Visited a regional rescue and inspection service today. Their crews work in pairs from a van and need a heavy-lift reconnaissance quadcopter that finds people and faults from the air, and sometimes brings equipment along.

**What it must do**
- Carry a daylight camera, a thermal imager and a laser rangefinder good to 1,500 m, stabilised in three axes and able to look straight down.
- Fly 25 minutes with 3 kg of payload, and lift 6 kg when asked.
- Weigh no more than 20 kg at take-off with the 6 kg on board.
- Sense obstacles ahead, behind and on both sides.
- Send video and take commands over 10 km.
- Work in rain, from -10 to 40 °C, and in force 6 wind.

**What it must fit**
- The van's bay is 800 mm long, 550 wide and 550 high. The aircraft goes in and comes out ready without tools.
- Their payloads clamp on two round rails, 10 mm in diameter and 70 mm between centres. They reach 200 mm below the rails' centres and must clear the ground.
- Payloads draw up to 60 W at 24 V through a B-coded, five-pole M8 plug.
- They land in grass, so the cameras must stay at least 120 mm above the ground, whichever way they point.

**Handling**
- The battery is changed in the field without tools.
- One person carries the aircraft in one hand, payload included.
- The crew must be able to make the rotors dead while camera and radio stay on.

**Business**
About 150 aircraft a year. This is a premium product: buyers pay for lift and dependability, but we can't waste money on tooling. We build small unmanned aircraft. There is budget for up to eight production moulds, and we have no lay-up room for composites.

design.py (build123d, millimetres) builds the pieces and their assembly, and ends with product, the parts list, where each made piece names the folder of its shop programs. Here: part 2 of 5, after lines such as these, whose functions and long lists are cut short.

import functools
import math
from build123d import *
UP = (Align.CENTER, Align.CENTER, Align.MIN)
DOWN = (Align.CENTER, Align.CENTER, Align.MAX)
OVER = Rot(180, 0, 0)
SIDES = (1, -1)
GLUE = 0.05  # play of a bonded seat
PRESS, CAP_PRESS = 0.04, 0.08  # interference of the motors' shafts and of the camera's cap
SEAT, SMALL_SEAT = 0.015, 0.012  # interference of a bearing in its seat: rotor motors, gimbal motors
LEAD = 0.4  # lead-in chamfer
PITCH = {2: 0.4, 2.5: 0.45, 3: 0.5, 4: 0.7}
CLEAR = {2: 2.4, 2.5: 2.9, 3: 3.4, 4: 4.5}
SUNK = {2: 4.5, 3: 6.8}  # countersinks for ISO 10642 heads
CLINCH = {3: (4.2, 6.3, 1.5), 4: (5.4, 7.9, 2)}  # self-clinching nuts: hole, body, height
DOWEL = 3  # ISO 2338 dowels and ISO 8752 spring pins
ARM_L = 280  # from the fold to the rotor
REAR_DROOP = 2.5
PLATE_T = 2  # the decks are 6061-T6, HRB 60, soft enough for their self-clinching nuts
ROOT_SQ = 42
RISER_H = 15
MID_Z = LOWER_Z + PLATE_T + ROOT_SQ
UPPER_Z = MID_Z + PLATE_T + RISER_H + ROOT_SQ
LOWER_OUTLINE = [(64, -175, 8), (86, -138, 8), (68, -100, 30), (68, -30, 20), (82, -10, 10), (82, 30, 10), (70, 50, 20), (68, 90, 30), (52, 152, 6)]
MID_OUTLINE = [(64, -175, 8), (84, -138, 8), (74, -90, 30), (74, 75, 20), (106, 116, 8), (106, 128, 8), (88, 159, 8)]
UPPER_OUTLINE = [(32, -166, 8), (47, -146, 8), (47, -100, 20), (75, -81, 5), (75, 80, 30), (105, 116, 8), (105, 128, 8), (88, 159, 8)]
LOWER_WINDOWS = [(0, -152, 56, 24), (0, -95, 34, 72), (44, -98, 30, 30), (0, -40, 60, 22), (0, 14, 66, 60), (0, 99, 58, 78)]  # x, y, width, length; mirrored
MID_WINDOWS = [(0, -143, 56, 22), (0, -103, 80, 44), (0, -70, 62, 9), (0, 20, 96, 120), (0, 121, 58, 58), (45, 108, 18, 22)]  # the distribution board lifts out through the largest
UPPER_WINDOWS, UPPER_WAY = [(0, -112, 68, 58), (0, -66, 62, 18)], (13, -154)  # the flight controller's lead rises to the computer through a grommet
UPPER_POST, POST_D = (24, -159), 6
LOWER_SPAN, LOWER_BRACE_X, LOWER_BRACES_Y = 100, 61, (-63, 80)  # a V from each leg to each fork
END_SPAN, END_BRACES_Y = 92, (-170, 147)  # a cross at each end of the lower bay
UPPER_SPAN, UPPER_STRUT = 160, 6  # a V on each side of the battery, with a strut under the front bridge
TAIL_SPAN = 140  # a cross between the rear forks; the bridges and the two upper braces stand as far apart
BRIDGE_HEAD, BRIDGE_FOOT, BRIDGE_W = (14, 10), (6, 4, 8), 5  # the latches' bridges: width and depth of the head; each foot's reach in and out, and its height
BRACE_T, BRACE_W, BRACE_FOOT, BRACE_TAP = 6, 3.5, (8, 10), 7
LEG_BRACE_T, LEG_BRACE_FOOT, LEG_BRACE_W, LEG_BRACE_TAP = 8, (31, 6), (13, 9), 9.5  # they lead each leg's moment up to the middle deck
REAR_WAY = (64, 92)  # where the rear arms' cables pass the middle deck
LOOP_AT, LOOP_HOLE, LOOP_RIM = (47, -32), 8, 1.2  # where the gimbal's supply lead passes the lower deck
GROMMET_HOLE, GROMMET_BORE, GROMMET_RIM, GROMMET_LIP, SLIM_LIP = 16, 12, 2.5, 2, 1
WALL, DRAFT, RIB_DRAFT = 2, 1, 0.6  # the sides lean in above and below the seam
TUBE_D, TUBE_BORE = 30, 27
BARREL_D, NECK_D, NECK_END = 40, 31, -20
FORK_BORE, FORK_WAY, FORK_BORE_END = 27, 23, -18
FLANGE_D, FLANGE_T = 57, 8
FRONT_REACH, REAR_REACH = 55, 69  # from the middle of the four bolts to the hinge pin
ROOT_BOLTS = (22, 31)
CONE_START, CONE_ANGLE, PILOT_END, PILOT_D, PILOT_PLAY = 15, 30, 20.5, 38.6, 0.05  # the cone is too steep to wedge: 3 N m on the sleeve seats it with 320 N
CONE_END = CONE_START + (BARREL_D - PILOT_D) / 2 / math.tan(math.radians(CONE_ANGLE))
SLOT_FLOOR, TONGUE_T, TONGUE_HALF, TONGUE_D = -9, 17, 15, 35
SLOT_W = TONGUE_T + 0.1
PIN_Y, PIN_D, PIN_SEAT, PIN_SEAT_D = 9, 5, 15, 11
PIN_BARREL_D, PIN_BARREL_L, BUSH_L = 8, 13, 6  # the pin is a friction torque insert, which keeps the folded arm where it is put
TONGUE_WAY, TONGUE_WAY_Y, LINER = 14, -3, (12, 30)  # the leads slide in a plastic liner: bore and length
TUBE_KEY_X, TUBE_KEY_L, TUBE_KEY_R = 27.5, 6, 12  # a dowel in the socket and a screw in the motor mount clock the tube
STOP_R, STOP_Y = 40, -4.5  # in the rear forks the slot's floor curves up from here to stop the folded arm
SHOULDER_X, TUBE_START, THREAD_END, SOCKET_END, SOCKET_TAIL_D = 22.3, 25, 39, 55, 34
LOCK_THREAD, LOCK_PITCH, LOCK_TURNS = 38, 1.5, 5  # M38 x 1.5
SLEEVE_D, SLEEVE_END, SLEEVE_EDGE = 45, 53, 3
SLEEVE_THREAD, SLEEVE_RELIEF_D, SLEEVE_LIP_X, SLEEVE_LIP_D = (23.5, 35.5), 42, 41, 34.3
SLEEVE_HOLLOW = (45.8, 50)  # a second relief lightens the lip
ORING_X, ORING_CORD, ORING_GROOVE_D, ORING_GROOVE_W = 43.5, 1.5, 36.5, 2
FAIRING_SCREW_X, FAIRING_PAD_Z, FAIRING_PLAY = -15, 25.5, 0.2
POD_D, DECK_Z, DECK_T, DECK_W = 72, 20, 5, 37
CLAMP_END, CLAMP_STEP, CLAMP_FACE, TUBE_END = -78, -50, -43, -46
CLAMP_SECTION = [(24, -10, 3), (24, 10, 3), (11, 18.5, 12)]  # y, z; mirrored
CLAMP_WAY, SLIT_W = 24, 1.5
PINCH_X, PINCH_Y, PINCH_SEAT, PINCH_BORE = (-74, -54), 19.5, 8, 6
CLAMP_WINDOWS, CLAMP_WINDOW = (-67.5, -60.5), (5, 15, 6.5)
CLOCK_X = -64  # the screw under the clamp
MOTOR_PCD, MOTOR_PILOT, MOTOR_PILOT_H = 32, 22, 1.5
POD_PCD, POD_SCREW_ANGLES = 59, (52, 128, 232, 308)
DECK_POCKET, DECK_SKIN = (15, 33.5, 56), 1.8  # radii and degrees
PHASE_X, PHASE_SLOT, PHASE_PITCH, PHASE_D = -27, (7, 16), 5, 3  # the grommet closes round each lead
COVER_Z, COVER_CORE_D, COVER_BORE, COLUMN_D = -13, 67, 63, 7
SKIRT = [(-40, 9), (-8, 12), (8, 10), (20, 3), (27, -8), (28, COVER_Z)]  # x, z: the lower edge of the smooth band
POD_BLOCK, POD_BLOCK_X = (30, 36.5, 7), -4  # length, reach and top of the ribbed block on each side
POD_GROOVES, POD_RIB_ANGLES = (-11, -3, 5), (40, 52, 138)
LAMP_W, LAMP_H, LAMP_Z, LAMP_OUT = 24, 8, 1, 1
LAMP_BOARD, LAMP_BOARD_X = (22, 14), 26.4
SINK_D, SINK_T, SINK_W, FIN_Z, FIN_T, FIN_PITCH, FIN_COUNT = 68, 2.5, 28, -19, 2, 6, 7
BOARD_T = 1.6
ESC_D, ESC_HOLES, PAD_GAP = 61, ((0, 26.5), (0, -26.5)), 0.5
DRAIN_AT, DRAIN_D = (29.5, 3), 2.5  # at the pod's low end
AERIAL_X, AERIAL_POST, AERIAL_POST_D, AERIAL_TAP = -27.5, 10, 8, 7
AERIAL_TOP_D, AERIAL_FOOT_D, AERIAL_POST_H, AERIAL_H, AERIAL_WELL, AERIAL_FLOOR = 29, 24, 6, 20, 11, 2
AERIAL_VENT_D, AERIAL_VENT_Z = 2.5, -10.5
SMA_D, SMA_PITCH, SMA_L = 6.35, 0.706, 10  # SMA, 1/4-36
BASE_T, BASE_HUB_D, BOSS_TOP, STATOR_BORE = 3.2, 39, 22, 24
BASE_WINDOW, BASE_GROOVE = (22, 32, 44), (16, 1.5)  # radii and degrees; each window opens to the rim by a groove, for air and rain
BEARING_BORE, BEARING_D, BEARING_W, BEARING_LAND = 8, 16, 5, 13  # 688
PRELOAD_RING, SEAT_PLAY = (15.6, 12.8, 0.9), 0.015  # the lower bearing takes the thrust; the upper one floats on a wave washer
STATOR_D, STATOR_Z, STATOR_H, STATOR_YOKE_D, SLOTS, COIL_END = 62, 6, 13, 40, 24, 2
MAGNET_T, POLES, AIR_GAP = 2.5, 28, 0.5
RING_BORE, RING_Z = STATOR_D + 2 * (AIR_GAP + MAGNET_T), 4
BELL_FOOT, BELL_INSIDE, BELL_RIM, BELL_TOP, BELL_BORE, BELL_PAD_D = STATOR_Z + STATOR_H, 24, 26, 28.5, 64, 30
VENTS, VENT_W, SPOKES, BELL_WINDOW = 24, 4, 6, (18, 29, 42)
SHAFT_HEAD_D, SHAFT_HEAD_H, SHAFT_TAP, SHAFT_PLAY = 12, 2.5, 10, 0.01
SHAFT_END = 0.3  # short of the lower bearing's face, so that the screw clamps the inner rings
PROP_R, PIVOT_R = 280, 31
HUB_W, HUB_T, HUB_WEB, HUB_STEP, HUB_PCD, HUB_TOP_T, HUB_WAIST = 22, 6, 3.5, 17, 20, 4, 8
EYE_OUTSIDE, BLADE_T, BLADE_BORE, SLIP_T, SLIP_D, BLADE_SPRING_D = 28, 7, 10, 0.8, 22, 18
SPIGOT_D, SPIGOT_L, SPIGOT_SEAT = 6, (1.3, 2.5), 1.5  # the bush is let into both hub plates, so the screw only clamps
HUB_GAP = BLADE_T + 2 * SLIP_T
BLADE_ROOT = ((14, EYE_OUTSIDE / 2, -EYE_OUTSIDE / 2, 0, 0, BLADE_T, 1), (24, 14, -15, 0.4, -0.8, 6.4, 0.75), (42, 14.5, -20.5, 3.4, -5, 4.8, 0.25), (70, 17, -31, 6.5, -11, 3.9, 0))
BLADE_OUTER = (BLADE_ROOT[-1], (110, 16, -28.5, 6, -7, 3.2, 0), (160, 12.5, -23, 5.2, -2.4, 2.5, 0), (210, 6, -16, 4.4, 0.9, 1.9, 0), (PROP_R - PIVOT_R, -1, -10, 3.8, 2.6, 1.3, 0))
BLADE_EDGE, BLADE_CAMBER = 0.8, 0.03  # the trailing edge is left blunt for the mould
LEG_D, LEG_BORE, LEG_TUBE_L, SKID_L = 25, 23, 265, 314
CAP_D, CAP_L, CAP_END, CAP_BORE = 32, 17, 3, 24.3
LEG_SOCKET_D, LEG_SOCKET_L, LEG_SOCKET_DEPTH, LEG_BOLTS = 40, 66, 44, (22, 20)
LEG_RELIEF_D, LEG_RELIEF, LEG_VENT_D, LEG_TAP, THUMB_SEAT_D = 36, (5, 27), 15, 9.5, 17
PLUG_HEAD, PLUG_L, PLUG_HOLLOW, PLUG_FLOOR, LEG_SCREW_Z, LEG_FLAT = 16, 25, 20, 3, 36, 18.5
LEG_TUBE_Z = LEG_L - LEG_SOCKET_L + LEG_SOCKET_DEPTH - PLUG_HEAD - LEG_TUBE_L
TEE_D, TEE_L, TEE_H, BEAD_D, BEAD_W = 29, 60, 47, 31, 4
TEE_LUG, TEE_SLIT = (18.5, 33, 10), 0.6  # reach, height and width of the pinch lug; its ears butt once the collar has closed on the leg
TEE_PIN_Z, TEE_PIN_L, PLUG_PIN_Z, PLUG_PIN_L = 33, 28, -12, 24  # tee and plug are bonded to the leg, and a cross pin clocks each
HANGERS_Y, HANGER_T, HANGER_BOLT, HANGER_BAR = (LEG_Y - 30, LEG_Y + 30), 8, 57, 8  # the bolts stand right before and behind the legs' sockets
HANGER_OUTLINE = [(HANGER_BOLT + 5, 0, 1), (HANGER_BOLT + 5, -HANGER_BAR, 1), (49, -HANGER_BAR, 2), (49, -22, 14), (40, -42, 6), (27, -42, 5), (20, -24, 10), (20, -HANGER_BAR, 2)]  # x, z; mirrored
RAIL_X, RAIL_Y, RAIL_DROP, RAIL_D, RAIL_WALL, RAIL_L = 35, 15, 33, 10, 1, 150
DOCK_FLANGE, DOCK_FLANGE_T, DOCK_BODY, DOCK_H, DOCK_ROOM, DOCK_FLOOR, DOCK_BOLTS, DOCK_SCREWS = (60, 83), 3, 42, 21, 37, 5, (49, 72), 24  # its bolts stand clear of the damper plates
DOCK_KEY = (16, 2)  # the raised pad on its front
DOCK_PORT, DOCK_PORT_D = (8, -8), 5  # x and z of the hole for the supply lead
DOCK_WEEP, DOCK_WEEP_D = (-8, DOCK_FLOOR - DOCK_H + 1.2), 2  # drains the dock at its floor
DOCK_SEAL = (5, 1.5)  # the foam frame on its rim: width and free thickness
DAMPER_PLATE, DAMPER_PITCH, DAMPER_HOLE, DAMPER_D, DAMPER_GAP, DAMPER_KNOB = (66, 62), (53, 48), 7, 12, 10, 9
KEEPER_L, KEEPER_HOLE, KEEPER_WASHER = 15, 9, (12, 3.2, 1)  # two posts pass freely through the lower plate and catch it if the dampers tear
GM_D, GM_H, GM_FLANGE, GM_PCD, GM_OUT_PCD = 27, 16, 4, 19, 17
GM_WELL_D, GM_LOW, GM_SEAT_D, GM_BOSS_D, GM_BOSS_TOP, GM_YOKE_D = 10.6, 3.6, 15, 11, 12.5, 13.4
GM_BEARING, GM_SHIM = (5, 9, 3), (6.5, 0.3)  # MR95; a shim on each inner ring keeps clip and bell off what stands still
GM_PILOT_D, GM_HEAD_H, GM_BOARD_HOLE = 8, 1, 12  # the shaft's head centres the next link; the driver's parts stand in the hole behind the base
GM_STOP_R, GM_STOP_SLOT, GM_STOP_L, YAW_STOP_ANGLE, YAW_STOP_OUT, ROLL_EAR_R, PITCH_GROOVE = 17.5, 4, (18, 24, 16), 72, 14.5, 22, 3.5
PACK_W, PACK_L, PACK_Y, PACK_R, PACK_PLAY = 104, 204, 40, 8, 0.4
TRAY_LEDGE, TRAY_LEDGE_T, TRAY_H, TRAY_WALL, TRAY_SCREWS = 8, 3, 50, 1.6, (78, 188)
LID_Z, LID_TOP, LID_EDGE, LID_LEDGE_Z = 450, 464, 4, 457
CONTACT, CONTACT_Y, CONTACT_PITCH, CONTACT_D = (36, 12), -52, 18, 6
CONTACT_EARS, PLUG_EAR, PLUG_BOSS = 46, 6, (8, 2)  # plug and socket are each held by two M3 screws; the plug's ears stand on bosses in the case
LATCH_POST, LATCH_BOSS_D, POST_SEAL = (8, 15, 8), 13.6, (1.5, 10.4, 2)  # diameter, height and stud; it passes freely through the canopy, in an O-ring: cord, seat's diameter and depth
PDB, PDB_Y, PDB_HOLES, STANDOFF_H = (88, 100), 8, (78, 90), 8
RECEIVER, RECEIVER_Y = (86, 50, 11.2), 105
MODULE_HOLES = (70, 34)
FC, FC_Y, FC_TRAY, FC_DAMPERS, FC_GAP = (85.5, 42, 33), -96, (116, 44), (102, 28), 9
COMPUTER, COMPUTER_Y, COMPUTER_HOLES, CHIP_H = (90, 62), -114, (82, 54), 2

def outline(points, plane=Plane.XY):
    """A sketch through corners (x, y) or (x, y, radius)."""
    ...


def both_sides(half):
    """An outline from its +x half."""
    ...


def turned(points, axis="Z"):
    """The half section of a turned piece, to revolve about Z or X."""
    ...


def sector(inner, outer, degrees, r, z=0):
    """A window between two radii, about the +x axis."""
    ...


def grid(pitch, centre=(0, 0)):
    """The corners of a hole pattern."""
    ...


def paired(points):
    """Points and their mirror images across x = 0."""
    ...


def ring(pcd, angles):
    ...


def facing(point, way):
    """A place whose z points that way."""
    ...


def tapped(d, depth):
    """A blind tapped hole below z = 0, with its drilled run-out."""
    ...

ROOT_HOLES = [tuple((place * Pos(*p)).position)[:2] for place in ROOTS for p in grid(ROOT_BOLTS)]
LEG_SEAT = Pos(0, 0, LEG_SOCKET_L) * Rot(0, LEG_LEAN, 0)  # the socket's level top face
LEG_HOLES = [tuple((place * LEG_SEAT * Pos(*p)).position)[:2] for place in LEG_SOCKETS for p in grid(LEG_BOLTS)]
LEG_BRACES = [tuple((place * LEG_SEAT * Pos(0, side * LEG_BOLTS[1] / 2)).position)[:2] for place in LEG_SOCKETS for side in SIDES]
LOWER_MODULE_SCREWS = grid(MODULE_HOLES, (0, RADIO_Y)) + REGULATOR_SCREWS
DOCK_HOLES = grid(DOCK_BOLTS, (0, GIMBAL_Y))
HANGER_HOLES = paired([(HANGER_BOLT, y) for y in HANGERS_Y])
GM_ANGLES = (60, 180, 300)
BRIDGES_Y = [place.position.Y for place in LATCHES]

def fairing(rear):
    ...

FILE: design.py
def make_left_front_fairing():
    return fairing(False)


def make_right_front_fairing():
    return mirror(fairing(False), Plane.XZ)


def make_left_rear_fairing():
    return fairing(True)


def make_right_rear_fairing():
    return mirror(fairing(True), Plane.XZ)


# ================================================================ Frame

def brace_feet(span, height):
    """Where the screws enter a cross brace, each with z pointing out of it."""
    return [facing((side * span / 2, end * height / 2, 0), (0, end, 0)) for side in SIDES for end in SIDES]


def feet(braces, spots, end):
    """Where those braces meet the deck above them (end 1) or below (-1)."""
    return [tuple((brace * spot).position)[:2] for brace in braces for spot in spots if spot.position.Y * end > 0]


def vee_feet(span, height):
    """Two above and one below, in the middle."""
    return [*brace_feet(span, height)[::2], facing((0, -height / 2, 0), (0, -1, 0))]


UPPER_BAY = ROOT_SQ + RISER_H
END_CROSS, TAIL_CROSS = (END_SPAN, ROOT_SQ), (TAIL_SPAN, UPPER_BAY)
LOWER_VEE, UPPER_VEE = vee_feet(LOWER_SPAN, ROOT_SQ), [*vee_feet(UPPER_SPAN, UPPER_BAY), brace_feet(UPPER_SPAN, UPPER_BAY)[-1]]
LOWER_BAY_Z, UPPER_BAY_Z = MID_Z - ROOT_SQ / 2, UPPER_Z - UPPER_BAY / 2
LOWER_BRACES = [Pos(x, y, LOWER_BAY_Z) * Plane.YZ.location for x, y in paired([(LOWER_BRACE_X, y) for y in LOWER_BRACES_Y])]
END_BRACES = [Pos(0, y, LOWER_BAY_Z) * Plane.XZ.location for y in END_BRACES_Y]
UPPER_BRACES = [Pos(side * TAIL_SPAN / 2, BRIDGES_Y[0] + UPPER_SPAN / 2, UPPER_BAY_Z) * Plane.YZ.location for side in SIDES]
TAIL_BRACE = Pos(0, BRIDGES_Y[1], UPPER_BAY_Z) * Plane.XZ.location
LOWER_FEET, LOWER_HEADS = (feet(LOWER_BRACES, LOWER_VEE, end) + feet(END_BRACES, brace_feet(*END_CROSS), end) for end in (-1, 1))
UPPER_FEET = feet(UPPER_BRACES, UPPER_VEE, -1) + feet([TAIL_BRACE], brace_feet(*TAIL_CROSS), -1)
BRIDGE_HOLES = paired([(TAIL_SPAN / 2, y) for y in BRIDGES_Y])  # each foot of a bridge is screwed through the deck into a brace
UPPER_HEADS = feet(UPPER_BRACES, UPPER_VEE[:1], 1)
BRIDGE_H = LID_LEDGE_Z - LATCH_POST[1] - UPPER_Z - PLATE_T
TRAY_HOLES = grid(TRAY_SCREWS, (0, PACK_Y))
CONTACT_HOLES = paired([(CONTACT_EARS / 2, CONTACT_Y)])


def deck(shape, windows, holes):
    """A flat plate: its outline, windows (x, y, width, length) and holes {diameter: places}."""
    with BuildPart() as plate:
        extrude(outline(shape), amount=PLATE_T, dir=(0, 0, 1))
        with BuildSketch():
            for x, y, width, length in windows:
                with Locations((x, y)):
                    RectangleRounded(width, length, min(width / 2 - 1, length / 2 - 1, PACK_R))
            for d, places in holes.items():
                with Locations(*places):
                    Circle(d / 2)
        extrude(amount=PLATE_T, mode=Mode.SUBTRACT)
    return plate.part


def make_lower_deck():
    return deck(both_sides(LOWER_OUTLINE), paired(LOWER_WINDOWS), {
        CLINCH[4][0]: ROOT_HOLES[:8] + DOCK_HOLES + HANGER_HOLES,
        CLINCH[3][0]: grid(PDB_HOLES, (0, PDB_Y)),
        CLEAR[4]: LEG_HOLES,
        LOOP_HOLE: [LOOP_AT],
        CLEAR[3]: LOWER_FEET + LOWER_MODULE_SCREWS})


def make_middle_deck():
    return deck(both_sides(MID_OUTLINE), [*paired(MID_WINDOWS), (0, CONTACT_Y, CONTACT[0] + 2, CONTACT[1] + 2)], {
        CLINCH[4][0]: ROOT_HOLES[8:],
        CLINCH[3][0]: TRAY_HOLES,
        CLEAR[4]: ROOT_HOLES[:8] + LEG_BRACES,
        CLEAR[3]: paired([UPPER_POST]) + LOWER_HEADS + UPPER_FEET + grid(MODULE_HOLES, (0, RECEIVER_Y)) + CONTACT_HOLES,
        DAMPER_HOLE: grid(FC_DAMPERS, (0, FC_Y)),
        GROMMET_HOLE: paired([REAR_WAY])})


def make_upper_deck():
    return deck(both_sides(UPPER_OUTLINE), [*UPPER_WINDOWS, (0, PACK_Y, PACK_W + 4, PACK_L + 4)], {  # the tray lifts out through the largest window
        CLINCH[3][0]: grid(COMPUTER_HOLES, (0, COMPUTER_Y)),
        CLEAR[4]: ROOT_HOLES[8:],
        LOOP_HOLE: [UPPER_WAY],
        CLEAR[3]: paired([UPPER_POST]) + UPPER_HEADS + BRIDGE_HOLES})


def cross_brace(span, height):
    """Two diagonals with a tapped foot at each end, about their crossing."""
    (x, y), (width, foot) = (span / 2, height / 2), BRACE_FOOT
    slope = (y - foot / 2) / x
    half = BRACE_W / 2 * math.hypot(1, slope)
    leg = [(x - width / 2, slope * (x - width / 2) + half, 2), (x - width / 2, y), (x + width / 2, y), (x + width / 2, y - foot, 2), ((y - foot + half) / slope, y - foot, 4)]
    side = [*leg, (half / slope, 0, 2), *((p[0], -p[1], *p[2:]) for p in reversed(leg))]
    with BuildPart() as brace:
        extrude(outline([(0, half, 6), *side, (0, -half, 6), *both_sides(side)[len(side):]]), amount=BRACE_T / 2, both=True)
        with Locations(*brace_feet(span, height)):
            add(tapped(3, BRACE_TAP), mode=Mode.SUBTRACT)
    return brace.part


def vee_brace(span, height, spots, strut=0):
    """Two bars that aim at the screws in their feet, and a strut under one of the upper feet."""
    (x, y), (width, foot), slope = (span / 2, height / 2), BRACE_FOOT, 2 * height / span
    half = BRACE_W / 2 * math.hypot(1, slope)
    side = [(half / slope, -y), ((height - foot + half) / slope, y - foot, 4), (x + width / 2, y - foot, 2), (x + width / 2, y), (x - half / slope, y), ((foot - half) / slope, foot - y, 4)]
    corners = both_sides(side)
    if strut:
        corners[-3:-2] = [(-x - width / 2, y - foot), (-x - strut / 2, y - foot - 3), (-x - strut / 2, -y), (strut / 2 - x, -y), (strut / 2 - x, y - foot, 2)]
    with BuildPart() as brace:
        extrude(outline(corners), amount=BRACE_T / 2, both=True)
        with Locations(*spots):
            add(tapped(3, BRACE_TAP), mode=Mode.SUBTRACT)
    return brace.part


def make_lower_brace():
    return vee_brace(LOWER_SPAN, ROOT_SQ, LOWER_VEE)


def make_upper_brace():
    return vee_brace(UPPER_SPAN, UPPER_BAY, UPPER_VEE, UPPER_STRUT)


def make_end_brace():
    return cross_brace(*END_CROSS)


def make_tail_brace():
    return cross_brace(*TAIL_CROSS)


def make_latch_bridge():
    x, (head, depth), (inward, outward, foot) = TAIL_SPAN / 2, BRIDGE_HEAD, BRIDGE_FOOT
    slope = (BRIDGE_H - foot) / (x - inward - head / 2)
    drop = BRIDGE_W * math.hypot(1, slope)
    side = [(head / 2 + (depth - drop) / slope, BRIDGE_H - depth, 4), (x - inward, foot - drop, 2), (x - inward, 0), (x + outward, 0), (x + outward, foot), (x - inward, foot, 4), (head / 2, BRIDGE_H, 2)]
    with BuildPart() as bridge:  # an A-frame that takes a battery latch's pull down to the braces, so the aircraft can be carried by the battery's handle
        extrude(outline(both_sides(side)), amount=BRACE_T / 2, both=True)
        with Locations(*[facing((side * x, foot, 0), (0, 1, 0)) for side in SIDES]):
            Hole(CLEAR[3] / 2, foot)
        with Locations(facing((0, BRIDGE_H, 0), (0, 1, 0))):
            Hole(4 / 2, depth)
    return bridge.part


def make_leg_brace():
    (length, foot), (root, top) = LEG_BRACE_FOOT, LEG_BRACE_W
    with BuildPart() as brace:  # the leg socket's screws pass through its foot
        extrude(outline(both_sides([(length / 2, 0), (length / 2, foot, 0.8), (root / 2, foot, 0.8), (top / 2, ROOT_SQ)])), amount=LEG_BRACE_T / 2, both=True)
        with Locations(*[facing((side * LEG_BOLTS[0] / 2, foot, 0), (0, 1, 0)) for side in SIDES]):
            Hole(CLEAR[4] / 2, foot)
        with Locations(facing((0, ROOT_SQ, 0), (0, 1, 0))):
            add(tapped(4, LEG_BRACE_TAP), mode=Mode.SUBTRACT)
    return brace.part


def make_avionics_tray():
    return deck([(x, y, 7) for x, y in both_sides([(FC_TRAY[0] / 2, -FC_TRAY[1] / 2), (FC_TRAY[0] / 2, FC_TRAY[1] / 2)])], [(0, 0, 60, 30), *paired([(46, 0, 14, 14)])],
                {DAMPER_HOLE: grid(FC_DAMPERS), CLEAR[3]: grid(MODULE_HOLES)})


# ================================================================ Arm fold

def fork_profile(reach):
    """Two bolting flanges, a slim neck, the barrel, the cone that the sleeve seats on and the pilot that guides it."""
    first, second = -reach - ROOT_BOLTS[0] / 2, -reach + ROOT_BOLTS[0] / 2
    half, flange, neck, point = FLANGE_T / 2, FLANGE_D / 2, NECK_D / 2, (FORK_BORE - FORK_WAY) / 2 * math.tan(math.radians(31))
    return [(FORK_BORE / 2, first - half, 1), (flange, first - half), (flange, first + half), (neck, first + half), (neck, second - half), (flange, second - half),
            (flange, second + half), (neck, second + half), (neck, NECK_END), (BARREL_D / 2, NECK_END), (BARREL_D / 2, CONE_START), (PILOT_D / 2, CONE_END),
            ((PILOT_D - PILOT_PLAY) / 2, CONE_END + PILOT_PLAY), ((PILOT_D - PILOT_PLAY) / 2, PILOT_END, LEAD), (FORK_WAY / 2, PILOT_END), (FORK_WAY / 2, FORK_BORE_END + point), (FORK_BORE / 2, FORK_BORE_END)]


def fork_seat(reach, droop):
    """The middle of the four bolts, level, in the fork's coordinates."""
    return Pos(-reach, 0, 0) * Rot(0, -droop, 0)


def fork(reach, droop, pin_y, stop_y=None):
    with BuildPart() as part:
        revolve(turned(fork_profile(reach), "X"), Axis.X)
        with Locations(fork_seat(reach, droop)):
            Box(300, ROOT_SQ, ROOT_SQ + 20, mode=Mode.INTERSECT)
            with Locations((0, 0, ROOT_SQ / 2), Pos(0, 0, -ROOT_SQ / 2) * OVER):  # faces for the decks
                Box(ROOT_BOLTS[0] + 2 * FLANGE_T, FLANGE_D, 20, align=UP, mode=Mode.SUBTRACT)
            with Locations(*grid(ROOT_BOLTS)):
                Hole(CLEAR[4] / 2)
        with BuildSketch():  # the slot's floor stops the tongue's heel when the arm is open, and its flank when it is folded
            if stop_y is None:
                with Locations((SLOT_FLOOR + STOP_R, 0)):
                    Rectangle(2 * STOP_R, 2 * STOP_R)
            else:
                SlotCenterPoint((SLOT_FLOOR + STOP_R, stop_y - math.copysign(STOP_R, pin_y)), (SLOT_FLOOR + STOP_R, stop_y), 2 * STOP_R)
        extrude(amount=SLOT_W / 2, both=True, mode=Mode.SUBTRACT)
        with Locations((0, pin_y, PIN_SEAT), Pos(0, pin_y, -PIN_SEAT) * OVER):
            Cylinder(PIN_SEAT_D / 2, 10, align=UP, mode=Mode.SUBTRACT)
            Hole(PIN_BARREL_D / 2, PIN_SEAT)
        with Locations((FAIRING_SCREW_X, 0, 0)):
            Hole(3 / 2)
    return part.part


def make_front_fork():
    return fork(FRONT_REACH, 0, PIN_Y)


def make_left_rear_fork():
    return fork(REAR_REACH, REAR_DROOP, PIN_Y, STOP_Y)


def make_right_rear_fork():
    return fork(REAR_REACH, REAR_DROOP, -PIN_Y, -STOP_Y)


SOCKET_PROFILE = [(0, SLOT_FLOOR), (TONGUE_D / 2, SLOT_FLOOR), (TONGUE_D / 2, SHOULDER_X), (LOCK_THREAD / 2, SHOULDER_X, 1), (LOCK_THREAD / 2, THREAD_END, 1),
                  (SOCKET_TAIL_D / 2, THREAD_END), (SOCKET_TAIL_D / 2, SOCKET_END, 0.7), (TUBE_D / 2 + GLUE, SOCKET_END, LEAD), (TUBE_D / 2 + GLUE, TUBE_START), (0, TUBE_START)]

def make_arm_socket():
    nose = TONGUE_HALF - PIN_Y
    with BuildPart() as socket:
        revolve(turned(SOCKET_PROFILE, "X"), Axis.X)
        with BuildPart(mode=Mode.PRIVATE) as tongue:  # a heel for the open stop, a round nose about the pin
            extrude(outline([(SLOT_FLOOR, -TONGUE_HALF), (SHOULDER_X, -TONGUE_HALF), (SHOULDER_X, TONGUE_HALF), (-nose * math.tan(math.radians(35)), TONGUE_HALF, nose),
                             (SLOT_FLOOR, TONGUE_HALF + (SLOT_FLOOR + nose * math.tan(math.radians(35))) * math.tan(math.radians(70)))]), amount=TONGUE_T / 2, both=True)
            with Locations(Plane.YZ.offset(SHOULDER_X)):
                Cylinder(LOCK_THREAD, SOCKET_END, align=UP)
        add(tongue.part, mode=Mode.INTERSECT)
        with Locations(facing((SLOT_FLOOR, TONGUE_WAY_Y, 0), (-1, 0, 0))):  # the seat of the leads' liner
            CounterSinkHole(TONGUE_WAY / 2, TONGUE_WAY / 2 + 0.3, SOCKET_END, 90)
        with Locations((0, PIN_Y, TONGUE_T / 2), Pos(0, PIN_Y, -TONGUE_T / 2) * OVER):
            CounterSinkHole(PIN_D / 2, PIN_D / 2 + 0.3, TONGUE_T, 90)
        with Locations((TUBE_KEY_X, 0, 0)):
            Cylinder(DOWEL / 2, LOCK_THREAD, align=UP, mode=Mode.SUBTRACT)
    return socket.part


SLEEVE_PROFILE = [(BARREL_D / 2, CONE_START), (SLEEVE_D / 2, CONE_START, 0.8), (SLEEVE_D / 2, SLEEVE_END, SLEEVE_EDGE), (SLEEVE_LIP_D / 2, SLEEVE_END, LEAD),
                  (SLEEVE_LIP_D / 2, SLEEVE_HOLLOW[1]), (SLEEVE_RELIEF_D / 2, SLEEVE_HOLLOW[1]), (SLEEVE_RELIEF_D / 2, SLEEVE_HOLLOW[0]), (SLEEVE_LIP_D / 2, SLEEVE_HOLLOW[0]),
                  (SLEEVE_LIP_D / 2, ORING_X + ORING_GROOVE_W / 2), (ORING_GROOVE_D / 2, ORING_X + ORING_GROOVE_W / 2), (ORING_GROOVE_D / 2, ORING_X - ORING_GROOVE_W / 2),
                  (SLEEVE_LIP_D / 2, ORING_X - ORING_GROOVE_W / 2), (SLEEVE_LIP_D / 2, SLEEVE_LIP_X), (SLEEVE_RELIEF_D / 2, SLEEVE_LIP_X), (SLEEVE_RELIEF_D / 2, SLEEVE_THREAD[1]),
                  (LOCK_THREAD / 2, SLEEVE_THREAD[1]), (LOCK_THREAD / 2, SLEEVE_THREAD[0]), (PILOT_D / 2, SLEEVE_THREAD[0]), (PILOT_D / 2, CONE_END)]


def make_lock_sleeve():
    with BuildPart() as sleeve:
        revolve(turned(SLEEVE_PROFILE, "X"), Axis.X)
    return sleeve.part


ARM_TUBE_L = ARM_L + TUBE_END - TUBE_START


def make_arm_tube():
    with BuildPart() as arm:  # notches for the socket's dowel, and in line with them the hole for the motor mount's screw
        add(tube(TUBE_D, TUBE_BORE, ARM_TUBE_L))
        with BuildSketch(Plane.XZ):
            SlotCenterPoint((0, 0), (0, TUBE_KEY_X - TUBE_START + 1), DOWEL + GLUE)
        extrude(amount=TUBE_D, both=True, mode=Mode.SUBTRACT)
        with Locations(facing((0, -TUBE_D / 2, ARM_L + CLOCK_X - TUBE_START), (0, -1, 0))):
            Hole(3 / 2 + GLUE, TUBE_D / 4)
    return arm.part


# ================================================================ Motor pod

CLAMP_POINTS = both_sides([(CLAMP_SECTION[2][0], -CLAMP_SECTION[2][1], CLAMP_SECTION[2][2]), *CLAMP_SECTION])
STEP_POINTS = both_sides([*CLAMP_POINTS[:3], (DECK_W / 2, DECK_Z)])


def make_motor_mount():
    with BuildPart() as mount:
        with BuildSketch(Plane.XY.offset(DECK_Z)) as plan:
            Circle(POD_D / 2)
            Rectangle(-CLAMP_FACE, DECK_W, align=(Align.MAX, Align.CENTER))
            fillet(plan.vertices().filter_by_position(Axis.X, CLAMP_FACE + 1, -1), 6.5)
        extrude(amount=-DECK_T)
        extrude(outline(STEP_POINTS, Plane.YZ.offset(CLAMP_FACE)), amount=CLAMP_FACE - CLAMP_STEP, dir=(-1, 0, 0))
        extrude(outline(CLAMP_POINTS, Plane.YZ.offset(CLAMP_STEP)), amount=CLAMP_STEP - CLAMP_END, dir=(-1, 0, 0))
        with Locations(facing((CLAMP_END, 0, 0), (-1, 0, 0))):
            CounterSinkHole(TUBE_D / 2, TUBE_D / 2 + 0.6, TUBE_END - CLAMP_END, 90)
            Hole(CLAMP_WAY / 2, CLAMP_FACE - CLAMP_END)
        with Locations((CLAMP_FACE, 0, 0)):  # the slit that the pinch screws close
            Box(CLAMP_FACE - CLAMP_END, POD_D, SLIT_W, align=(Align.MAX, Align.MIN, Align.CENTER), mode=Mode.SUBTRACT)
        with Locations(*[(x, PINCH_Y, 0) for x in PINCH_X]):
            Cylinder(3 / 2, DECK_Z, align=DOWN, mode=Mode.SUBTRACT)
            Cylinder(CLEAR[3] / 2, DECK_Z, align=UP, mode=Mode.SUBTRACT)
            with Locations((0, 0, PINCH_SEAT)):
                Cylinder(PINCH_BORE / 2, DECK_Z, align=UP, mode=Mode.SUBTRACT)
        with Locations(*[(x, -PINCH_Y, 0) for x in PINCH_X]):  # the same bores lighten the other side
            Hole(PINCH_BORE / 2)
        with Locations((CLOCK_X, 0, 0)):
            Cylinder(3 / 2, DECK_Z, align=DOWN, mode=Mode.SUBTRACT)
        for side in SIDES:
            with BuildSketch(Plane.XZ.offset(side * CLAMP_SECTION[0][0])):
                with Locations(*[(x, 0) for x in CLAMP_WINDOWS]):
                    RectangleRounded(*CLAMP_WINDOW[:2], 1.6)
            extrude(amount=-side * CLAMP_WINDOW[2], mode=Mode.SUBTRACT)
        with BuildSketch(Plane.XY.offset(DECK_Z)):
            Circle(MOTOR_PILOT / 2)
            with PolarLocations(MOTOR_PCD / 2, 4, 45):
                Circle(CLEAR[4] / 2)
            with Locations(*ring(POD_PCD, POD_SCREW_ANGLES)):
                Circle(3 / 2)
            with Locations((PHASE_X, 0)):
                SlotOverall(PHASE_SLOT[1], PHASE_SLOT[0], rotation=90)
        extrude(amount=-DECK_T, mode=Mode.SUBTRACT)
        with PolarLocations(0, 3, -90, 270):
            add(extrude(sector(*DECK_POCKET, 4.2, DECK_Z - DECK_T), amount=DECK_T - DECK_SKIN, dir=(0, 0, 1), mode=Mode.PRIVATE), mode=Mode.SUBTRACT)
    return mount.part


def make_pod_cover():
    top, height = DECK_Z - DECK_T, DECK_Z - DECK_T - COVER_Z
    length, reach, block_top = POD_BLOCK
    with BuildPart() as cover:
        with Locations((0, 0, COVER_Z)):
            Cylinder(POD_D / 2, height, align=UP)
        with BuildSketch(Plane.XZ):  # under the smooth band the wall steps in
            with BuildLine():
                Spline(SKIRT)
                Polyline(SKIRT[-1], (SKIRT[-1][0], COVER_Z - 1), (SKIRT[0][0], COVER_Z - 1), SKIRT[0])
            make_face()
        extrude(amount=POD_D, both=True, mode=Mode.SUBTRACT)
        with Locations((0, 0, COVER_Z)):
            Cylinder(COVER_CORE_D / 2, height, align=UP)
            Box(-CLAMP_FACE - 0.2, DECK_W, height, align=(Align.MAX, Align.CENTER, Align.MIN))
            with Locations(*[Rot(0, 0, side * angle) * Pos(COVER_CORE_D / 2, 0, 0) for side in SIDES for angle in POD_RIB_ANGLES]):
                Box(4.6, 3.5, block_top - COVER_Z - 3, align=UP)
        with BuildSketch(Plane.XZ):
            with Locations((POD_BLOCK_X, (block_top + COVER_Z) / 2)):
                RectangleRounded(length, block_top - COVER_Z, 2.5)
        extrude(amount=reach, both=True)
        for side in SIDES:
            with BuildSketch(Plane.XZ.offset(side * reach)):
                with Locations((POD_BLOCK_X + 1, block_top - 5)):
                    Rectangle(length - 11.5, 2.5)
                with Locations(*[(x, block_top - 5) for x in POD_GROOVES]):
                    Rectangle(2.5, height, align=(Align.CENTER, Align.MAX))
            extrude(amount=-side * 2.5, mode=Mode.SUBTRACT)
        with BuildSketch(Plane.XY.offset(COVER_Z)):  # the room for the controller
            Circle(COVER_BORE / 2)
            Rectangle(-CLAMP_FACE, DECK_W - 2 * WALL - 6, align=(Align.MAX, Align.CENTER))
            with Locations(*ring(POD_PCD, POD_SCREW_ANGLES)):
                Circle(COLUMN_D / 2, mode=Mode.SUBTRACT)
                Circle(CLEAR[3] / 2)
        extrude(amount=height, mode=Mode.SUBTRACT)
        for side in SIDES:  # slots for the lamp board
            with Locations((LAMP_BOARD_X - 1.5, side * (LAMP_BOARD[0] / 2 + 0.75), LAMP_Z - 0.75)):
                Box(6, 3.5, LAMP_BOARD[1] + 1.5, align=(Align.MIN, Align.CENTER, Align.CENTER))
        with Locations((LAMP_BOARD_X - 0.1, 0, LAMP_Z - LAMP_BOARD[1] / 2)):
            Box(BOARD_T + 0.2, LAMP_BOARD[0] + 0.4, height, align=(Align.MIN, Align.CENTER, Align.MIN), mode=Mode.SUBTRACT)
        with BuildSketch(Plane.YZ.offset(LAMP_BOARD_X + BOARD_T + 1.5)):
            with Locations((0, LAMP_Z)):
                RectangleRounded(LAMP_W + 0.2, LAMP_H + 0.2, 1.6)
        extrude(amount=POD_D / 4, mode=Mode.SUBTRACT)
    return cover.part


def make_lamp_lens():
    with BuildPart() as lens:
        with BuildSketch(Plane.YZ):
            with Locations((0, LAMP_Z)):
                RectangleRounded(LAMP_W, LAMP_H, 1.5)
        extrude(amount=POD_D)
        Cylinder(POD_D / 2 + LAMP_OUT, POD_D, mode=Mode.INTERSECT)
        Cylinder(COVER_BORE / 2 + 1, POD_D, mode=Mode.SUBTRACT)
    return lens.part


FIN_Y = [FIN_PITCH * (k - (FIN_COUNT - 1) / 2) for k in range(FIN_COUNT)]


def heat_sink(aerial):
    with BuildPart() as sink:
        with BuildSketch(Plane.XY.offset(COVER_Z)) as plan:
            Circle(SINK_D / 2)
            Rectangle(-CLAMP_FACE - 0.2, SINK_W, align=(Align.MAX, Align.CENTER))
            fillet(plan.vertices().filter_by_position(Axis.X, CLAMP_FACE + 1, -1), 6.5)
        extrude(amount=FIN_Z - COVER_Z)
        with BuildSketch(Plane.XY.offset(FIN_Z)):  # channels between the fins, and lands for the screw heads
            with Locations(*[(0, y + FIN_PITCH / 2) for y in FIN_Y[:-1] if abs(y + FIN_PITCH / 2) > FIN_PITCH]):
                Rectangle(2 * SINK_D, FIN_PITCH - FIN_T)
            with Locations(*[(SINK_D / 2 - 10, side * FIN_PITCH / 2) for side in SIDES]):
                SlotOverall(SINK_D, FIN_PITCH - FIN_T)
            with Locations(*[(0, side * (FIN_Y[-1] + FIN_T / 2 + SINK_D / 2)) for side in SIDES]):
                Rectangle(2 * SINK_D, SINK_D)
        extrude(amount=COVER_Z - SINK_T - FIN_Z, mode=Mode.SUBTRACT)
        with Locations((0, 0, COVER_Z)):
            with Locations(*ring(POD_PCD, POD_SCREW_ANGLES)):
                Hole(CLEAR[3] / 2)
            with Locations(*ESC_HOLES):
                Hole(2.5 / 2, SINK_T)
            with Locations(DRAIN_AT):
                Hole(DRAIN_D / 2, SINK_T)
            if aerial:
                with Locations((AERIAL_X, 0)):
                    Hole(CLEAR[4] / 2)
                with Locations(*[(AERIAL_X + side * AERIAL_POST, 0) for side in SIDES]):
                    CounterSinkHole(CLEAR[3] / 2, SUNK[3] / 2, counter_sink_angle=90)
    return sink.part


def make_front_heat_sink():
    return heat_sink(True)


def make_rear_heat_sink():
    return heat_sink(False)


def esc_shape(thickness, hole):
    with BuildPart() as board:
        with BuildSketch():
            Circle(ESC_D / 2)
            with Locations(*ring(POD_PCD, POD_SCREW_ANGLES)):  # notches for the cover's columns, the aerial's lead and the drain
                Circle(COLUMN_D / 2 + 0.5, mode=Mode.SUBTRACT)
            SlotCenterPoint((AERIAL_X - COLUMN_D, 0), (AERIAL_X, 0), COLUMN_D, mode=Mode.SUBTRACT)
            with Locations(DRAIN_AT):
                Circle(DRAIN_D, mode=Mode.SUBTRACT)
            with Locations(*ESC_HOLES):
                Circle(hole / 2, mode=Mode.SUBTRACT)
        extrude(amount=thickness)
    return board.part


def make_speed_controller():
    return esc_shape(BOARD_T, 2.7)


def make_thermal_pad():
    return esc_shape(PAD_GAP, 3)


def make_lamp_board():
    with BuildPart() as board:
        Box(*LAMP_BOARD, BOARD_T, align=UP)
    return board.part


AERIAL_PROFILE = [(SMA_D / 2 + 0.075, -AERIAL_H), (AERIAL_FOOT_D / 2, -AERIAL_H, 0.8), (AERIAL_TOP_D / 2, -AERIAL_POST_H), (AERIAL_TOP_D / 2, 0), (AERIAL_WELL / 2, 0),
                  (AERIAL_WELL / 2, AERIAL_FLOOR - AERIAL_H), (SMA_D / 2 + 0.075, AERIAL_FLOOR - AERIAL_H)]


def make_antenna_base():
    with BuildPart() as base:
        revolve(turned(AERIAL_PROFILE), Axis.Z)
        with BuildSketch():  # two posts are left of its crown
            Circle(AERIAL_TOP_D)
            with Locations(*paired([(AERIAL_POST, 0)])):
                Circle(AERIAL_POST_D / 2, mode=Mode.SUBTRACT)
        extrude(amount=-AERIAL_POST_H, mode=Mode.SUBTRACT)
        with Locations(*paired([(AERIAL_POST, 0)])):
            add(tapped(3, AERIAL_TAP), mode=Mode.SUBTRACT)
        with Locations(Plane.YZ * Pos(0, AERIAL_VENT_Z)):
            Cylinder(AERIAL_VENT_D / 2, AERIAL_TOP_D, align=UP, mode=Mode.SUBTRACT)
    return base.part


# ================================================================ Rotor motor

BOSS_R, SEAT_R, FLOAT_R = (STATOR_BORE - GLUE) / 2, (BEARING_D - SEAT) / 2, (BEARING_D + SEAT_PLAY) / 2
PRELOAD_Z = BOSS_TOP - BEARING_W - PRELOAD_RING[2]
MOTOR_BASE_PROFILE = [(SEAT_R, -MOTOR_PILOT_H, LEAD), (MOTOR_PILOT / 2 - 0.03, -MOTOR_PILOT_H, LEAD), (MOTOR_PILOT / 2 - 0.03, 0), (POD_D / 2, 0, 0.5), (POD_D / 2, BASE_T, 0.5),
                      (BASE_HUB_D / 2, BASE_T), (BASE_HUB_D / 2, STATOR_Z), (BOSS_R, STATOR_Z), (BOSS_R, BOSS_TOP, 0.6), (FLOAT_R, BOSS_TOP, LEAD), (FLOAT_R, PRELOAD_Z),
                      (BEARING_LAND / 2, PRELOAD_Z), (BEARING_LAND / 2, BEARING_W), (SEAT_R, BEARING_W)]


def make_motor_base():
    with BuildPart() as base:
        revolve(turned(MOTOR_BASE_PROFILE), Axis.Z)
        with PolarLocations(0, 4):  # for cooling air and the phase leads
            add(extrude(sector(*BASE_WINDOW, 3.2), amount=BASE_T, dir=(0, 0, 1), mode=Mode.PRIVATE), mode=Mode.SUBTRACT)
        with PolarLocations(sum(BASE_WINDOW[:2]) / 2, 4):
            Box(POD_D / 4, *BASE_GROOVE, align=(Align.MIN, Align.CENTER, Align.MIN), mode=Mode.SUBTRACT)
        with PolarLocations(MOTOR_PCD / 2, 4, 45):
            Hole(4 / 2)
    return base.part


BELL_PROFILE = [(BEARING_BORE / 2, BELL_INSIDE), (BELL_BORE / 2, BELL_INSIDE), (BELL_BORE / 2, BELL_FOOT), ((RING_BORE - GLUE) / 2, BELL_FOOT, LEAD), ((RING_BORE - GLUE) / 2, BOSS_TOP),
                (POD_D / 2, BOSS_TOP), (POD_D / 2, BELL_RIM, 0.8), (BELL_PAD_D / 2 + 1, BELL_TOP - 1), (BELL_PAD_D / 2, BELL_TOP), (BEARING_BORE / 2, BELL_TOP, LEAD)]


def make_motor_bell():
    with BuildPart() as bell:
        revolve(turned(BELL_PROFILE), Axis.Z)
        with Locations((0, 0, BELL_INSIDE)), PolarLocations((BELL_BORE + POD_D) / 4, VENTS):
            Box(POD_D - BELL_BORE, VENT_W, BELL_INSIDE - BELL_FOOT, align=DOWN, mode=Mode.SUBTRACT)
        with PolarLocations(0, SPOKES):
            add(extrude(sector(*BELL_WINDOW, 3.2, BELL_INSIDE), amount=BELL_TOP - BELL_INSIDE, dir=(0, 0, 1), mode=Mode.PRIVATE), mode=Mode.SUBTRACT)
        with PolarLocations(HUB_PCD / 2, 4, 45):
            Hole(3 / 2, 2 * BELL_TOP)
    return bell.part


FLUX_PROFILE = [(RING_BORE / 2, RING_Z, 0.3), (POD_D / 2, RING_Z, LEAD), (POD_D / 2, BOSS_TOP, 0.3), (RING_BORE / 2, BOSS_TOP, 0.3)]


def make_flux_ring():
    with BuildPart() as flux:
        revolve(turned(FLUX_PROFILE), Axis.Z)
    return flux.part


SHAFT_R = (BEARING_BORE - SHAFT_PLAY) / 2
SHAFT_PROFILE = [(0, SHAFT_TAP + 1.5), ((4 - PITCH[4]) / 2, SHAFT_TAP + 1.5), ((4 - PITCH[4]) / 2, SHAFT_TAP), (2, SHAFT_TAP), (2, SHAFT_END), (SHAFT_R, SHAFT_END, LEAD), (SHAFT_R, BELL_INSIDE),
                 ((BEARING_BORE + PRESS) / 2, BELL_INSIDE + 0.3), ((BEARING_BORE + PRESS) / 2, BELL_TOP), (SHAFT_HEAD_D / 2 - 0.02, BELL_TOP), (SHAFT_HEAD_D / 2 - 0.02, BELL_TOP + SHAFT_HEAD_H, LEAD),
                 (0, BELL_TOP + SHAFT_HEAD_H)]


def make_motor_shaft():
    with BuildPart() as shaft:  # its head centres the propeller hub
        revolve(turned(SHAFT_PROFILE), Axis.Z)
    return shaft.part


def stator_core(d, bore, yoke, height, slots):
    tooth, shoe = 0.42 * math.pi * yoke / slots + 0.4, d / 40
    with BuildPart() as core:
        with BuildSketch():
            Circle(d / 2)
            Circle(d / 2 - shoe, mode=Mode.SUBTRACT)
            with PolarLocations(d / 2, slots, 180 / slots):
                Rectangle(4 * shoe, shoe + 0.2, mode=Mode.SUBTRACT)
            with PolarLocations((d - shoe + yoke - 1) / 4, slots):
                Rectangle((d - shoe - yoke + 1) / 2, tooth)
            Circle(yoke / 2)
            Circle(bore / 2, mode=Mode.SUBTRACT)
        extrude(amount=height)
    return core.part


def make_stator_core():
    with BuildPart() as core:
        add(stator_core(STATOR_D, STATOR_BORE, STATOR_YOKE_D, STATOR_H, SLOTS))
        with PolarLocations(MOTOR_PCD / 2, 8):
            Hole(2.5, 2 * STATOR_H)
    return core.part


def winding(d, yoke, height, slots, end):
    """A coil round each tooth, and the ring of wire that links them."""
    tooth, inner, outer = 0.42 * math.pi * yoke / slots + 0.5, yoke / 2 + 0.2, d / 2 - d / 40 - 0.4
    with BuildPart() as coils:
        with BuildSketch(Plane.YZ.offset(inner)):
            with Locations((0, height / 2)):
                Rectangle(0.94 * math.pi * yoke / slots, height + 2 * end)
                Rectangle(tooth, height, mode=Mode.SUBTRACT)
        coil = extrude(amount=outer - inner, mode=Mode.PRIVATE)
        with PolarLocations(0, slots):
            add(coil)
        with Locations((0, 0, height + end / 2)):
            add(tube(yoke + 2 * end, yoke + 0.8, end / 4))
    return coils.part


def make_stator_winding():
    return winding(STATOR_D, STATOR_YOKE_D, STATOR_H, SLOTS, COIL_END)


def magnet_ring(d, thick, height, poles):
    """Arc magnets in the comb that spaces them."""
    with BuildPart() as magnets:
        add(tube(d, d - 2 * thick, height))
        with Locations((0, 0, height / 12)), PolarLocations(d / 2 - thick / 2, poles):
            Box(2 * thick, 0.18 * math.pi * d / poles, height, align=UP, mode=Mode.SUBTRACT)
    return magnets.part


def make_rotor_magnets():
    return magnet_ring(RING_BORE - GLUE, MAGNET_T, STATOR_H, POLES)


# ================================================================ Propeller

def make_lower_hub():
    with BuildPart() as hub:
        with BuildSketch() as plan:
            SlotCenterToCenter(2 * PIVOT_R, HUB_W)
            Circle(BELL_PAD_D / 2 - 1)
            fillet(plan.vertices().filter_by_position(Axis.X, -HUB_STEP, HUB_STEP), 6)
        extrude(amount=HUB_T)
        with Locations((0, 0, HUB_WEB)):
            Box(2 * HUB_STEP, 2 * HUB_W, HUB_T, align=UP, mode=Mode.SUBTRACT)
        with Locations(OVER):
            CounterSinkHole(SHAFT_HEAD_D / 2, SHAFT_HEAD_D / 2 + 0.3, counter_sink_angle=90)
        with PolarLocations(HUB_PCD / 2, 4, 45):
            Hole(CLEAR[3] / 2)
        with Locations(*paired([(PIVOT_R, 0, HUB_T)])):
            CounterBoreHole(4 / 2, SPIGOT_D / 2, SPIGOT_SEAT)
    return hub.part


def make_upper_hub():
    with BuildPart() as hub:
        with BuildSketch() as plan:
            Rectangle(2 * PIVOT_R, HUB_WAIST)
            with Locations(*paired([(PIVOT_R, 0)])):
                Circle(HUB_W / 2)
            fillet(plan.vertices().filter_by_position(Axis.X, -PIVOT_R, PIVOT_R).filter_by(lambda v: abs(v.Y) > 1), 10)
            with Locations(*paired([(PIVOT_R, 0)])):
                Circle(SPIGOT_D / 2 + GLUE, mode=Mode.SUBTRACT)
        extrude(amount=HUB_TOP_T)
    return hub.part


SPIGOT_R, JOURNAL_R = SPIGOT_D / 2 - 0.015, BLADE_BORE / 2 - 0.1
BLADE_BUSH_PROFILE = [(2.1, -SPIGOT_L[0]), (SPIGOT_R, -SPIGOT_L[0], 0.2), (SPIGOT_R, 0), (JOURNAL_R, 0, 0.3), (JOURNAL_R, HUB_GAP, 0.3), (SPIGOT_R, HUB_GAP), (SPIGOT_R, HUB_GAP + SPIGOT_L[1], 0.3),
                      (2.1, HUB_GAP + SPIGOT_L[1])]


def make_blade_bush():
    with BuildPart() as bush:
        revolve(turned(BLADE_BUSH_PROFILE), Axis.Z)
    return bush.part


def chord_point(row, hand, s, face=0):
    """The point at that share of the chord: on the back (face 1), the belly (-1) or the camber line."""
    x, lead_y, trail_y, lead_z, trail_z, thick, square = row
    camber = (1 - square) * BLADE_CAMBER * (lead_y - trail_y) * min(1, abs(lead_z - trail_z) / 4)
    half = (1 - square) * ((thick - 0.35 * BLADE_EDGE) * 1.3 * math.sqrt(s) * (1 - s) + BLADE_EDGE / 2 * s) + square * thick / 2 * (1 - (1 - s) ** 30)
    return Vector(x, hand * (lead_y + (trail_y - lead_y) * s), lead_z + (trail_z - lead_z) * s + 4 * camber * s * (1 - s) + face * half)


def aerofoil(row, hand):
    """Back, nose, belly and trailing edge, which run into the four sides of the shank."""
    shares = (0.04, 0.12, 0.25, 0.43, 0.62, 0.81, 1)
    back, belly = (Edge.make_spline([chord_point(row, hand, s, face) for s in shares], parameters=[math.sqrt(s) for s in shares]) for face in SIDES)
    nose = Edge.make_spline([back @ 0, chord_point(row, hand, 0), belly @ 0], tangents=[-(back % 0), belly % 0], parameters=[0, 1, 2])
    return Face(Wire([back, nose, belly, Edge.make_line(belly @ 1, back @ 1)]))


def blade(hand):
    with BuildPart() as part:
        with BuildSketch():
            Circle(EYE_OUTSIDE / 2)
            Rectangle(BLADE_ROOT[0][0], EYE_OUTSIDE, align=(Align.MIN, Align.CENTER))
        extrude(amount=BLADE_T / 2, both=True)
        loft([part.faces().sort_by(Axis.X)[-1], *(aerofoil(row, hand) for row in BLADE_ROOT[1:])])
        loft([aerofoil(row, hand) for row in BLADE_OUTER])
        Hole(BLADE_BORE / 2, BLADE_T)
    return part.part


def make_ccw_blade():
    return blade(1)


def make_cw_blade():
    return blade(-1)


# ================================================================ Landing gear

LEG_SOCKET_PROFILE = [(LEG_D / 2 + GLUE, 0, 0.8), (LEG_SOCKET_D / 2, 0, 2), (LEG_SOCKET_D / 2, LEG_SOCKET_L + 12), (LEG_VENT_D / 2, LEG_SOCKET_L + 12), (LEG_VENT_D / 2, LEG_SOCKET_DEPTH),
                      (LEG_D / 2 + GLUE, LEG_SOCKET_DEPTH), (LEG_D / 2 + GLUE, LEG_RELIEF[1]), (LEG_RELIEF_D / 2, LEG_RELIEF[1]), (LEG_RELIEF_D / 2, LEG_RELIEF[0]), (LEG_D / 2 + GLUE, LEG_RELIEF[0])]


def make_leg_socket():
    with BuildPart() as socket:
        revolve(turned(LEG_SOCKET_PROFILE), Axis.Z)
        split(bisect_by=Plane(LEG_SEAT), keep=Keep.BOTTOM)
        with Locations(LEG_SEAT), Locations(*grid(LEG_BOLTS)):
            add(tapped(4, LEG_TAP), mode=Mode.SUBTRACT)
        with Locations(facing((-LEG_FLAT, 0, LEG_SCREW_Z), (-1, 0, 0))):  # seat of the thumb screw
            Cylinder(THUMB_SEAT_D / 2, 5, align=UP, mode=Mode.SUBTRACT)
            Hole(CLEAR[4] / 2, LEG_FLAT)
    return socket.part


LEG_PLUG_PROFILE = [(0, PLUG_FLOOR), (PLUG_HOLLOW / 2, PLUG_FLOOR), (PLUG_HOLLOW / 2, -PLUG_L), (LEG_BORE / 2 - GLUE, -PLUG_L, 0.8), (LEG_BORE / 2 - GLUE, 0), (LEG_D / 2, 0), (LEG_D / 2, PLUG_HEAD, 1), (0, PLUG_HEAD)]
PLUG_SCREW_Z = LEG_SCREW_Z - LEG_SOCKET_DEPTH + PLUG_HEAD


def make_leg_plug():
    with BuildPart() as plug:
        revolve(turned(LEG_PLUG_PROFILE), Axis.Z)
        with Locations(facing((0, 0, PLUG_SCREW_Z), (-1, 0, 0))):
            Hole(4 / 2)
        with Locations(facing((0, 0, PLUG_PIN_Z), (0, 1, 0))):
            Hole(DOWEL / 2)
    return plug.part


def make_leg_tube():
    with BuildPart() as leg:
        add(tube(LEG_D, LEG_BORE, LEG_TUBE_L))
        with Locations(*[facing((0, 0, z), (0, 1, 0)) for z in (TEE_PIN_Z - LEG_TUBE_Z, LEG_TUBE_L + PLUG_PIN_Z)]):
            Hole(DOWEL / 2, LEG_D)
    return leg.part


def make_skid_tee():
    reach, height, width = TEE_LUG
    with BuildPart() as tee:
        with Locations(Plane.XZ):
            Cylinder(TEE_D / 2, TEE_L)
            with Locations(*[(0, 0, side * (TEE_L - BEAD_W) / 2) for side in SIDES]):
                Cylinder(BEAD_D / 2, BEAD_W)
        Cylinder(TEE_D / 2 - 0.1, TEE_H, align=UP)
        with Locations((0, 0, TEE_H)):
            Cylinder(BEAD_D / 2, BEAD_W, align=DOWN)
        chamfer(tee.edges().filter_by(GeomType.CIRCLE).filter_by(lambda e: abs(e.radius - BEAD_D / 2) < 0.01), 0.6)
        extrude(outline(both_sides([(TEE_L / 2 - 7, TEE_D / 2 - 2), (TEE_D / 2 - 2, TEE_D)]), Plane.YZ), amount=2, both=True)  # gussets
        with BuildSketch(Plane.XZ):
            with Locations((reach - 3, height)):
                SlotCenterToCenter(6, 9)
        extrude(amount=width / 2, both=True)
        with Locations(Plane.XZ):
            Cylinder(LEG_D / 2 + 2 * GLUE, TEE_L, mode=Mode.SUBTRACT)
        with Locations((0, 0, LEG_TUBE_Z)):
            Cylinder(LEG_D / 2 + GLUE, TEE_H, align=UP, mode=Mode.SUBTRACT)
            with Locations((0, 0, 3)):
                Box(TEE_D, TEE_SLIT, TEE_H, align=(Align.MIN, Align.CENTER, Align.MIN), mode=Mode.SUBTRACT)
        for side in SIDES:
            with Locations(facing((reach, side * width / 2, height), (0, side, 0))):
                Cylinder(3.4, TEE_D, align=UP, mode=Mode.SUBTRACT)
                Hole(CLEAR[3] / 2, width)
        with Locations(facing((0, 0, TEE_PIN_Z), (0, 1, 0))):
            Hole(DOWEL / 2, TEE_D)
    return tee.part


CAP_PROFILE = [(0, CAP_END - 0.8), (CAP_D / 2 - 4, CAP_END - 0.8), (CAP_D / 2 - 3.5, CAP_END), (CAP_D / 2, CAP_END, 1.5), (CAP_D / 2, CAP_END - CAP_L, 1), (CAP_BORE / 2, CAP_END - CAP_L, 0.6), (CAP_BORE / 2, 0), (0, 0)]


def make_skid_cap():
    with BuildPart() as cap:
        revolve(turned(CAP_PROFILE), Axis.Z)
    return cap.part


# ================================================================ Payload mount

def make_payload_hanger():
    with BuildPart() as hanger:
        extrude(outline(both_sides(HANGER_OUTLINE[::-1])), amount=HANGER_T / 2, both=True)
        with BuildSketch():
            with Locations(*paired([(RAIL_X, -RAIL_DROP)])):
                Circle(RAIL_D / 2 + GLUE)
            with Locations(*paired([(RAIL_X, -14)])):
                RectangleRounded(12, 9, 3)
        extrude(amount=HANGER_T, both=True, mode=Mode.SUBTRACT)
        with Locations(*[facing((x, 0, 0), (0, 1, 0)) for x, _ in paired([(HANGER_BOLT, 0)])]):
            Hole(CLEAR[4] / 2, HANGER_BAR)
        for side in SIDES:
            with Locations(facing((side * RAIL_X, -RAIL_DROP, 0), (side, 0, 0))):
                Cylinder(3 / 2, RAIL_D + 5, align=UP, mode=Mode.SUBTRACT)
    return hanger.part


def make_payload_rail():
    return tube(RAIL_D, RAIL_D - 2 * RAIL_WALL, RAIL_L)


# ================================================================ Gimbal

def make_gimbal_dock():
    with BuildPart() as dock:
        with BuildSketch():
            RectangleRounded(*DOCK_FLANGE, 5.5)
            with Locations(*grid(DOCK_BOLTS)):
                Circle(CLEAR[4] / 2, mode=Mode.SUBTRACT)
        extrude(amount=-DOCK_FLANGE_T)
        with BuildSketch() as body:
            RectangleRounded(DOCK_BODY, DOCK_BODY, 7)
            with Locations((0, -DOCK_BODY / 2)):
                Trapezoid(DOCK_KEY[0] + 16, 2 * DOCK_KEY[1], 26.6, rotation=180)
            fillet(body.vertices().filter_by(lambda v: abs(v.Y + DOCK_BODY / 2) < 0.01 and abs(v.X) < DOCK_BODY / 2 - 8), 6.5)
        extrude(amount=-DOCK_H)
        with BuildSketch():  # the room for the gimbal controller
            RectangleRounded(DOCK_ROOM, DOCK_ROOM, 5.5)
        extrude(amount=DOCK_FLOOR - DOCK_H, mode=Mode.SUBTRACT)
        Hole(GROMMET_BORE / 2)
        with Locations(*grid((DOCK_SCREWS, DOCK_SCREWS))):
            Hole(3 / 2)
        with Locations(facing((DOCK_PORT[0], DOCK_BODY / 2, DOCK_PORT[1]), (0, 1, 0))):
            Hole(DOCK_PORT_D / 2, DOCK_BODY / 4)
        with Locations(facing((DOCK_WEEP[0], DOCK_BODY / 2, DOCK_WEEP[1]), (0, 1, 0))):
            Hole(DOCK_WEEP_D / 2, DOCK_BODY / 4)
    return dock.part

def make_dock_seal():
    width, thick = DOCK_SEAL
    with BuildPart() as seal:  # drawn free; the belly squeezes it by a third
        with BuildSketch():
            RectangleRounded(DOCK_ROOM + 2 * width, DOCK_ROOM + 2 * width, 5.5 + width)
            RectangleRounded(DOCK_ROOM, DOCK_ROOM, 5.5, mode=Mode.SUBTRACT)
        extrude(amount=thick)
    return seal.part


KEEPERS = paired([(DAMPER_PITCH[0] / 2, 0)])
YAW_PIN, YAW_STOP = ring(2 * GM_STOP_R, (YAW_STOP_ANGLE, YAW_STOP_ANGLE + 180))  # a pin on the arm meets a screw's head under the lower plate


def damper_plate(holes):
    half_w, half_l = DAMPER_PLATE[0] / 2, DAMPER_PLATE[1] / 2
    return deck(both_sides([(half_w, -half_l, 6), (half_w, half_l, 6)]), [], {DAMPER_HOLE: grid(DAMPER_PITCH), **holes})


def make_upper_damper_plate():
    return damper_plate({CLEAR[3]: grid((DOCK_SCREWS, DOCK_SCREWS)) + KEEPERS, GROMMET_BORE: [(0, 0)]})


def make_lower_damper_plate():
    return damper_plate({CLEAR[2]: ring(GM_PCD, GM_ANGLES), CLEAR[3]: [YAW_STOP], KEEPER_HOLE: KEEPERS, GM_BOARD_HOLE: [(0, 0)]})


GM_BOSS_R, GM_SEAT_R = (GM_BOSS_D - GLUE) / 2, (GM_BEARING[1] - SMALL_SEAT) / 2
GM_SHOULDER_R, GM_CLIP_Z = GM_BOSS_D / 2 + 0.5, GM_LOW - GM_SHIM[1]
